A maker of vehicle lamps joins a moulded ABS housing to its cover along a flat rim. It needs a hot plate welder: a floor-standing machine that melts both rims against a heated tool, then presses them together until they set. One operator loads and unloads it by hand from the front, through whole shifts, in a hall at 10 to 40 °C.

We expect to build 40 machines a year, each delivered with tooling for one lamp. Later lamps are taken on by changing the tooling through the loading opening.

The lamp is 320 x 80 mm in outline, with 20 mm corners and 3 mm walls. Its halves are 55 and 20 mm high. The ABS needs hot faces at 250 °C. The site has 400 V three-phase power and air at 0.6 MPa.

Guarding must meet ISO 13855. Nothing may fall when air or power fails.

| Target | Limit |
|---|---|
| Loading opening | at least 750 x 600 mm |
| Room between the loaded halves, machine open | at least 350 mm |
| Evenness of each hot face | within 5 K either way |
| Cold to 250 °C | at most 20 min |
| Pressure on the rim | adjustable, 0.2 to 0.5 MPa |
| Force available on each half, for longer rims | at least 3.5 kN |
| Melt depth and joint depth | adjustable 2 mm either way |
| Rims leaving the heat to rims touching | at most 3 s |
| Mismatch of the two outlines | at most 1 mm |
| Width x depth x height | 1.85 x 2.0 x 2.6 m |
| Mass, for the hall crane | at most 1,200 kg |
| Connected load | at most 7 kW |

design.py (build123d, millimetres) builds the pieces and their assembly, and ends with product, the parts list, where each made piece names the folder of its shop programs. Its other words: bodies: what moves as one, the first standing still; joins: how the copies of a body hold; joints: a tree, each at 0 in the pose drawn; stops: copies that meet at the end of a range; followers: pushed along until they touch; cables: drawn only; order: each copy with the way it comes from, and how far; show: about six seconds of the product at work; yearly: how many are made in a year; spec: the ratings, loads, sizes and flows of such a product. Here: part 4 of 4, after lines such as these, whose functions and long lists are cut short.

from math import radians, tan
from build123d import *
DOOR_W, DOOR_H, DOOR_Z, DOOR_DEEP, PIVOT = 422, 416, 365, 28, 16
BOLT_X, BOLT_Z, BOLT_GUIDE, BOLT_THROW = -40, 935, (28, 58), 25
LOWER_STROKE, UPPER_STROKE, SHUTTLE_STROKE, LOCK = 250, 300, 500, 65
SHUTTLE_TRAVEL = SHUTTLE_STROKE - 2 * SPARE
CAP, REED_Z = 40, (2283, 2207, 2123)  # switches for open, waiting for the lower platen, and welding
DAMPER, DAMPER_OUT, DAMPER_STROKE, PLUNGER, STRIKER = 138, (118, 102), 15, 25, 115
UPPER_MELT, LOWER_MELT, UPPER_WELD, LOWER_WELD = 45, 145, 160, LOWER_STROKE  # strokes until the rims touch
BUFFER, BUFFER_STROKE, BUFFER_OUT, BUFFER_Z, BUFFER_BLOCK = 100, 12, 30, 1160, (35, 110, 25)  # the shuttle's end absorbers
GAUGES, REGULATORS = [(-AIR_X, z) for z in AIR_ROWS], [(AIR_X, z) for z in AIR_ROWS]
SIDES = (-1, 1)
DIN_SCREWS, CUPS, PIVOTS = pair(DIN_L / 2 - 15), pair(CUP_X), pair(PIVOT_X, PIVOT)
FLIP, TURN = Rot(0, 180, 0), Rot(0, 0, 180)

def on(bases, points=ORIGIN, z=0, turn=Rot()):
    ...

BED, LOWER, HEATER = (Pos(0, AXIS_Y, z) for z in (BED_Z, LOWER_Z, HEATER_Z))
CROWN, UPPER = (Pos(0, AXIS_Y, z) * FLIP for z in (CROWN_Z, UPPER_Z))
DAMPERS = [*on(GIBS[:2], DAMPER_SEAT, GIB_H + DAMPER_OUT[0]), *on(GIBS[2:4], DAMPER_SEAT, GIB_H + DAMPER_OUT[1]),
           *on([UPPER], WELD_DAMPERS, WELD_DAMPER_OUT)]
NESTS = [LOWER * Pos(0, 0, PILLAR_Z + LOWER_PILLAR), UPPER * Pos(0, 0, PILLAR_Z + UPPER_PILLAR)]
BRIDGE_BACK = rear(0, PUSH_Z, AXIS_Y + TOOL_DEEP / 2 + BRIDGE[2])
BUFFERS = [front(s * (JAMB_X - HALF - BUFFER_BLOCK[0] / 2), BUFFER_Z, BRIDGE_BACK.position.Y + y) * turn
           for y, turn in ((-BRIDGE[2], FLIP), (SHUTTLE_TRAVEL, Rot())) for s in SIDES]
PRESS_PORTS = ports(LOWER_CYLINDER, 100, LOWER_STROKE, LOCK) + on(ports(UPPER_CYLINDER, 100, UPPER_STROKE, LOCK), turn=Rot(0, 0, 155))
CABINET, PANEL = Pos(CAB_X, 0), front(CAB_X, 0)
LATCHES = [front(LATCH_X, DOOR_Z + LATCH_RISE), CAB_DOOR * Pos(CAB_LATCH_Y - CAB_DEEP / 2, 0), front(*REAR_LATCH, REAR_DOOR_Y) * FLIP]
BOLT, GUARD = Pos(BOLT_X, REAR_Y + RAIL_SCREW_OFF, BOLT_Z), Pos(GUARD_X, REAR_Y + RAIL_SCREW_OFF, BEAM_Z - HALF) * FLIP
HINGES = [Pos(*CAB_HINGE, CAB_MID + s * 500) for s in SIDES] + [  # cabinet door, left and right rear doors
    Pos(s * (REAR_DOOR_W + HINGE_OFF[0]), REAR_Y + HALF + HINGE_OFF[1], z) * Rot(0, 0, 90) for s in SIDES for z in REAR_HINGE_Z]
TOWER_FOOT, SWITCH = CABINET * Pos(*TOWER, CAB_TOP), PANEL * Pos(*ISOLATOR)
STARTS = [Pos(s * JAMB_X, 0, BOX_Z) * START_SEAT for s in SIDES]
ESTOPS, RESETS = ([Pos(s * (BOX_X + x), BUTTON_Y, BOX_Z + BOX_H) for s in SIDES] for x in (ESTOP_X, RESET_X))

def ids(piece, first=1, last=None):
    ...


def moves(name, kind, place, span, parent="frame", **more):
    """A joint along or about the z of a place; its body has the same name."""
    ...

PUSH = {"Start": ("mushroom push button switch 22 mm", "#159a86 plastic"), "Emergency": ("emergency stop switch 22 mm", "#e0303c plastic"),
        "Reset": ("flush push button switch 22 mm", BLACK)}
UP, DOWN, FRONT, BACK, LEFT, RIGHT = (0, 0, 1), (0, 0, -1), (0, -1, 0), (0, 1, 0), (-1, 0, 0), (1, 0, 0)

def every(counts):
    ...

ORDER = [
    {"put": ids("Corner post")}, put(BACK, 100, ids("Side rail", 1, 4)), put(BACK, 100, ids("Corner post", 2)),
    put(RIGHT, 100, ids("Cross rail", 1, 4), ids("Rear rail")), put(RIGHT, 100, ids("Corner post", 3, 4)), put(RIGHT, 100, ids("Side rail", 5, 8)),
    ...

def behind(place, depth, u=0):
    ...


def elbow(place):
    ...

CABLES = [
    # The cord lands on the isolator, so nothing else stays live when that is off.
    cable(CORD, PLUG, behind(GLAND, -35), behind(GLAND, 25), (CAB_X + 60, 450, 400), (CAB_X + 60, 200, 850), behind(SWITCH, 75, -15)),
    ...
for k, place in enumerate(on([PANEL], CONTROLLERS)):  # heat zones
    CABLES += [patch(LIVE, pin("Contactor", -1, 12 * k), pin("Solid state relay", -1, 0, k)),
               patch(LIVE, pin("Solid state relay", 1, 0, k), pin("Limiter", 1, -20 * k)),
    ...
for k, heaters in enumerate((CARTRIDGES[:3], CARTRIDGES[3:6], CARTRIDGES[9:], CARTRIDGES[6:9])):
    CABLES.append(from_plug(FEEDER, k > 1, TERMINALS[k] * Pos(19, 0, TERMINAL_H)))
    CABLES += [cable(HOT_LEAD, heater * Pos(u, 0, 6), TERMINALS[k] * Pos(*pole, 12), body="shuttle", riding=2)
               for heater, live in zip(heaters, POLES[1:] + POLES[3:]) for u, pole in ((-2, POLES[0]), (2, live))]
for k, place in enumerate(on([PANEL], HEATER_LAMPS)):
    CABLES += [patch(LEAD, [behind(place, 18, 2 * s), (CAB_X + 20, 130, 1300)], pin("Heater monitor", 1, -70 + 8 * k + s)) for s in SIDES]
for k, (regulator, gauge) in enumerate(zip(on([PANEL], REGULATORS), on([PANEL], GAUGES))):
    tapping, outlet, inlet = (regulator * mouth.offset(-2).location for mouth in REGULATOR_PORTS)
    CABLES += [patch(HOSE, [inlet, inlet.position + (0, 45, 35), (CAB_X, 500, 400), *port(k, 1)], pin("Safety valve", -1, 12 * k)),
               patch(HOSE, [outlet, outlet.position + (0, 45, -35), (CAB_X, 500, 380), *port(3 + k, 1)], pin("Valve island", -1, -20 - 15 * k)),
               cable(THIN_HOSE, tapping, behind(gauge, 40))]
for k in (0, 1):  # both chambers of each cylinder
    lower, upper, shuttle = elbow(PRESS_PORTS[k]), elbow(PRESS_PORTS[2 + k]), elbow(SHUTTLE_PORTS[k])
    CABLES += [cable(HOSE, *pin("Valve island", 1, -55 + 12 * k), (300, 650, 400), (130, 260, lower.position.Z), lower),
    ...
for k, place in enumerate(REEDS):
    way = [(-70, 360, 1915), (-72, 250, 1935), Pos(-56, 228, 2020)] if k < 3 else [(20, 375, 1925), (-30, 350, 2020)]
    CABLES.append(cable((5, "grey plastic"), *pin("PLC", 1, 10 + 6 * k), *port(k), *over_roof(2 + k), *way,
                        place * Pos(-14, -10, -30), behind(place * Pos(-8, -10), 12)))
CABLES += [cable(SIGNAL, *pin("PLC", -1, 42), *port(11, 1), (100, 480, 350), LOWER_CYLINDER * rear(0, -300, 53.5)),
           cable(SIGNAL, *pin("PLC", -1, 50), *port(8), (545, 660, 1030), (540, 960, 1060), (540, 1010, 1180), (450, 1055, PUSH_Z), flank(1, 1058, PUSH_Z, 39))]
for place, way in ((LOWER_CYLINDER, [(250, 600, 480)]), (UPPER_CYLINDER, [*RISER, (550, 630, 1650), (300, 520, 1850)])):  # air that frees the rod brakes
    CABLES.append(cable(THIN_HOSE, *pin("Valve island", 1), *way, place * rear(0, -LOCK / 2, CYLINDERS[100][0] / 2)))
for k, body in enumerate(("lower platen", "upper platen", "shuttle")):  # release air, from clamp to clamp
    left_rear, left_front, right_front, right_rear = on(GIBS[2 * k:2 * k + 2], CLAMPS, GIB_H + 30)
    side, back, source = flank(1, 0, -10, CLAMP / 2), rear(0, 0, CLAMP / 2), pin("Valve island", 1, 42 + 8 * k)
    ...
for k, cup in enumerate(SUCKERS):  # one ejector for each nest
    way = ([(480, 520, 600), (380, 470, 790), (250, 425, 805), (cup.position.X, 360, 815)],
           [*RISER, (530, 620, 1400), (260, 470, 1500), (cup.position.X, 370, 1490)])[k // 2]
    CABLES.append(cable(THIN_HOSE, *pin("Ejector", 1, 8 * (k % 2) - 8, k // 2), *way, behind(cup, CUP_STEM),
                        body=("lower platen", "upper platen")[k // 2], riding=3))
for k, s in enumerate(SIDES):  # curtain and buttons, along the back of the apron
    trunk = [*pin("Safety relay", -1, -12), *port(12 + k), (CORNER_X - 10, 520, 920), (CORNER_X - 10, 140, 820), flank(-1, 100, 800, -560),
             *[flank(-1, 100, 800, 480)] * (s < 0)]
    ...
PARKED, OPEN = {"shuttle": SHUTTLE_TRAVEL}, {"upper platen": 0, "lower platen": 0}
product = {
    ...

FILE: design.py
    "joints": [  # feet, stops and absorbers are set on their threads and locked by nuts; they are drawn as set
        moves("shuttle", "slide", BRIDGE_BACK, [0, SHUTTLE_TRAVEL]),
        # The platens' full strokes need the heater parked; with it forward, the melt stops end them.
        moves("lower platen", "slide", LOWER, [0, LOWER_STROKE], after=PARKED, holds_by=["Lower cylinder-1", "Lower piston rod-1"]),
        moves("upper platen", "slide", UPPER, [0, UPPER_STROKE], after=PARKED, holds_by=["Upper cylinder-1", "Upper piston rod-1"]),
        *[moves(f"damper {n}", "slide", place * FLIP, [0, DAMPER_STROKE], "lower platen" if n < 3 else "upper platen")
          for n, place in enumerate(DAMPERS, 1)],
        *[moves(f"buffer {n}", "slide", place * FLIP, [-BUFFER_STROKE, 0] if n < 3 else [0, BUFFER_STROKE]) for n, place in enumerate(BUFFERS, 1)],
        # Vacuum holds the upper half, and spring plungers do when that is lost; it leaves its nest only when welded to the lower half
        moves("work", "slide", NESTS[1], [0, UPPER_WELD + LOWER_WELD], "upper platen", after=PARKED, comes_out=True,
              holds_by=["Vacuum cup-3", "Workpiece upper half-1"]),
        moves("right door", "hinge", Pos(*PIVOTS[1], DOOR_Z), [0, 100], after={"door latch": 90}),
        moves("left door", "hinge", Pos(*PIVOTS[0], DOOR_Z) * FLIP, [0, 100], after={"door latch": 90, "right door": 90}),
        moves("door latch", "hinge", LATCHES[0], [0, 90], "right door", holds_by=["Latch plate-1", "Latch handle-1"]),
        moves("cabinet door", "hinge", HINGES[0], [0, 199], after={"cabinet latch": 90}),
        moves("cabinet latch", "hinge", LATCHES[1], [0, 90], "cabinet door", holds_by=["Latch plate-2", "Latch handle-2"]),
        moves("right rear door", "hinge", HINGES[4] * FLIP, [0, 134], after={"rear latch": 90}),
        moves("rear latch", "hinge", LATCHES[2], [0, 90], "right rear door", holds_by=["Latch plate-3", "Latch handle-3"]),
        moves("left rear door", "hinge", HINGES[2], [0, 134], after={"rear latch": 90, "right rear door": 90, "rear bolt": BOLT_THROW}),
        moves("rear bolt", "slide", BOLT * FLIP, [0, BOLT_THROW], "left rear door", holds_by=["Bolt guide-1", "Bolt rod-1"]),
        moves("isolator", "hinge", SWITCH, [0, 90], holds_by=["Isolator plate-1", "Isolator knob-1"]),
        # Regulator knobs also pull out to unlock, and emergency buttons latch until twisted
        *[moves(f"regulator {n}", "hinge", place, [-1440, 1440], holds_by=ids("Regulator", n) + ids("Regulator knob", n))
          for n, place in enumerate(on([PANEL], REGULATORS), 1)],
        *[moves(f"{name.lower()} {n}", "slide", place * FLIP, [0, 4])
          for name, places in zip(PUSH, (STARTS, ESTOPS, RESETS)) for n, place in enumerate(places, 1)],
    ],
    "stops": [*[{"joint": "shuttle", "at": at, "between": ["Bridge-1", f"Shuttle absorber-{n}"]} for at, n in ((0, 1), (SHUTTLE_TRAVEL, 3))],
              *[{"joint": f"{name.lower()} platen", "at": at, "between": [f"{name} piston rod-1", f"{name} cylinder-1"]}
                for name, stroke in (("Lower", LOWER_STROKE), ("Upper", UPPER_STROKE)) for at in (0, stroke)]],
    "followers": [*[{"joint": f"damper {n}", "between": [f"Absorber plunger-{n}", striker], "toward": -1}
                    for n, striker in enumerate(every({"Striker": 4, "Weld striker": 2}), 1)],
                  *[{"joint": f"buffer {n}", "between": [f"Shuttle plunger-{n}", "Bridge-1"], "toward": -1} for n in range(1, 5)]],
    "cables": CABLES,
    "spec": {"volts": 400, "watts": 5500, "size": [1640, None, 2340],
             "hot": {**dict.fromkeys(every({"Upper cartridge": 6, "Lower cartridge": 7}), 300),
                     **dict.fromkeys(["Upper hot plate-1", "Lower hot plate-1", "Melt tool-1"], 250)},
             "work": [{"drive": joint, "by": "fluid", "out": joint, "travel": stroke, "newtons": 1100, "rated": 4700}
                      for joint, stroke in (("lower platen", LOWER_STROKE), ("upper platen", UPPER_STROKE))],
             "flows": [{"of": "air", "bar": 6, "bore": 5, "in": behind(elbow(inlet), 15).position,
                        "out": inlet.position + (0, 30, s * CAP)} for s, inlet in zip(SIDES, PRESS_PORTS[::2])],
             "loads": [{"on": "Lower nest-1", "newtons": 5400, "way": DOWN},  # full air and the upper platen's weight
                       {"on": "Upper nest-1", "newtons": 5400, "way": UP}]},
    "order": ORDER,

    "show": [
        {"light": True, "seconds": 0.1},
        {"move": {"reset 2": 4}, "seconds": 0.1},
        {"move": {**PARKED, "reset 2": 0}, "seconds": 0.6},  # home: the nests are loaded and emptied only with the heater parked
        {"move": {"start 1": 4, "start 2": 4}, "seconds": 0.3},  # pressed together to start; from then on the curtain guards
        {"move": {"shuttle": 0, "start 1": 0, "start 2": 0}, "seconds": 0.6},
        {"move": {"upper platen": UPPER_MELT, "lower platen": LOWER_MELT}, "seconds": 0.9},
        {"move": OPEN, "seconds": 0.5},
        {"move": PARKED, "seconds": 0.6},
        {"move": {"upper platen": REED_Z[0] - REED_Z[1], "lower platen": LOWER_WELD}, "seconds": 0.6},  # the lower brake now locks
        {"move": {"upper platen": UPPER_WELD}, "seconds": 0.5},
        {"light": True, "seconds": 0.4},
        {"move": {**OPEN, "work": UPPER_WELD + LOWER_WELD}, "seconds": 0.9},
    ],
}
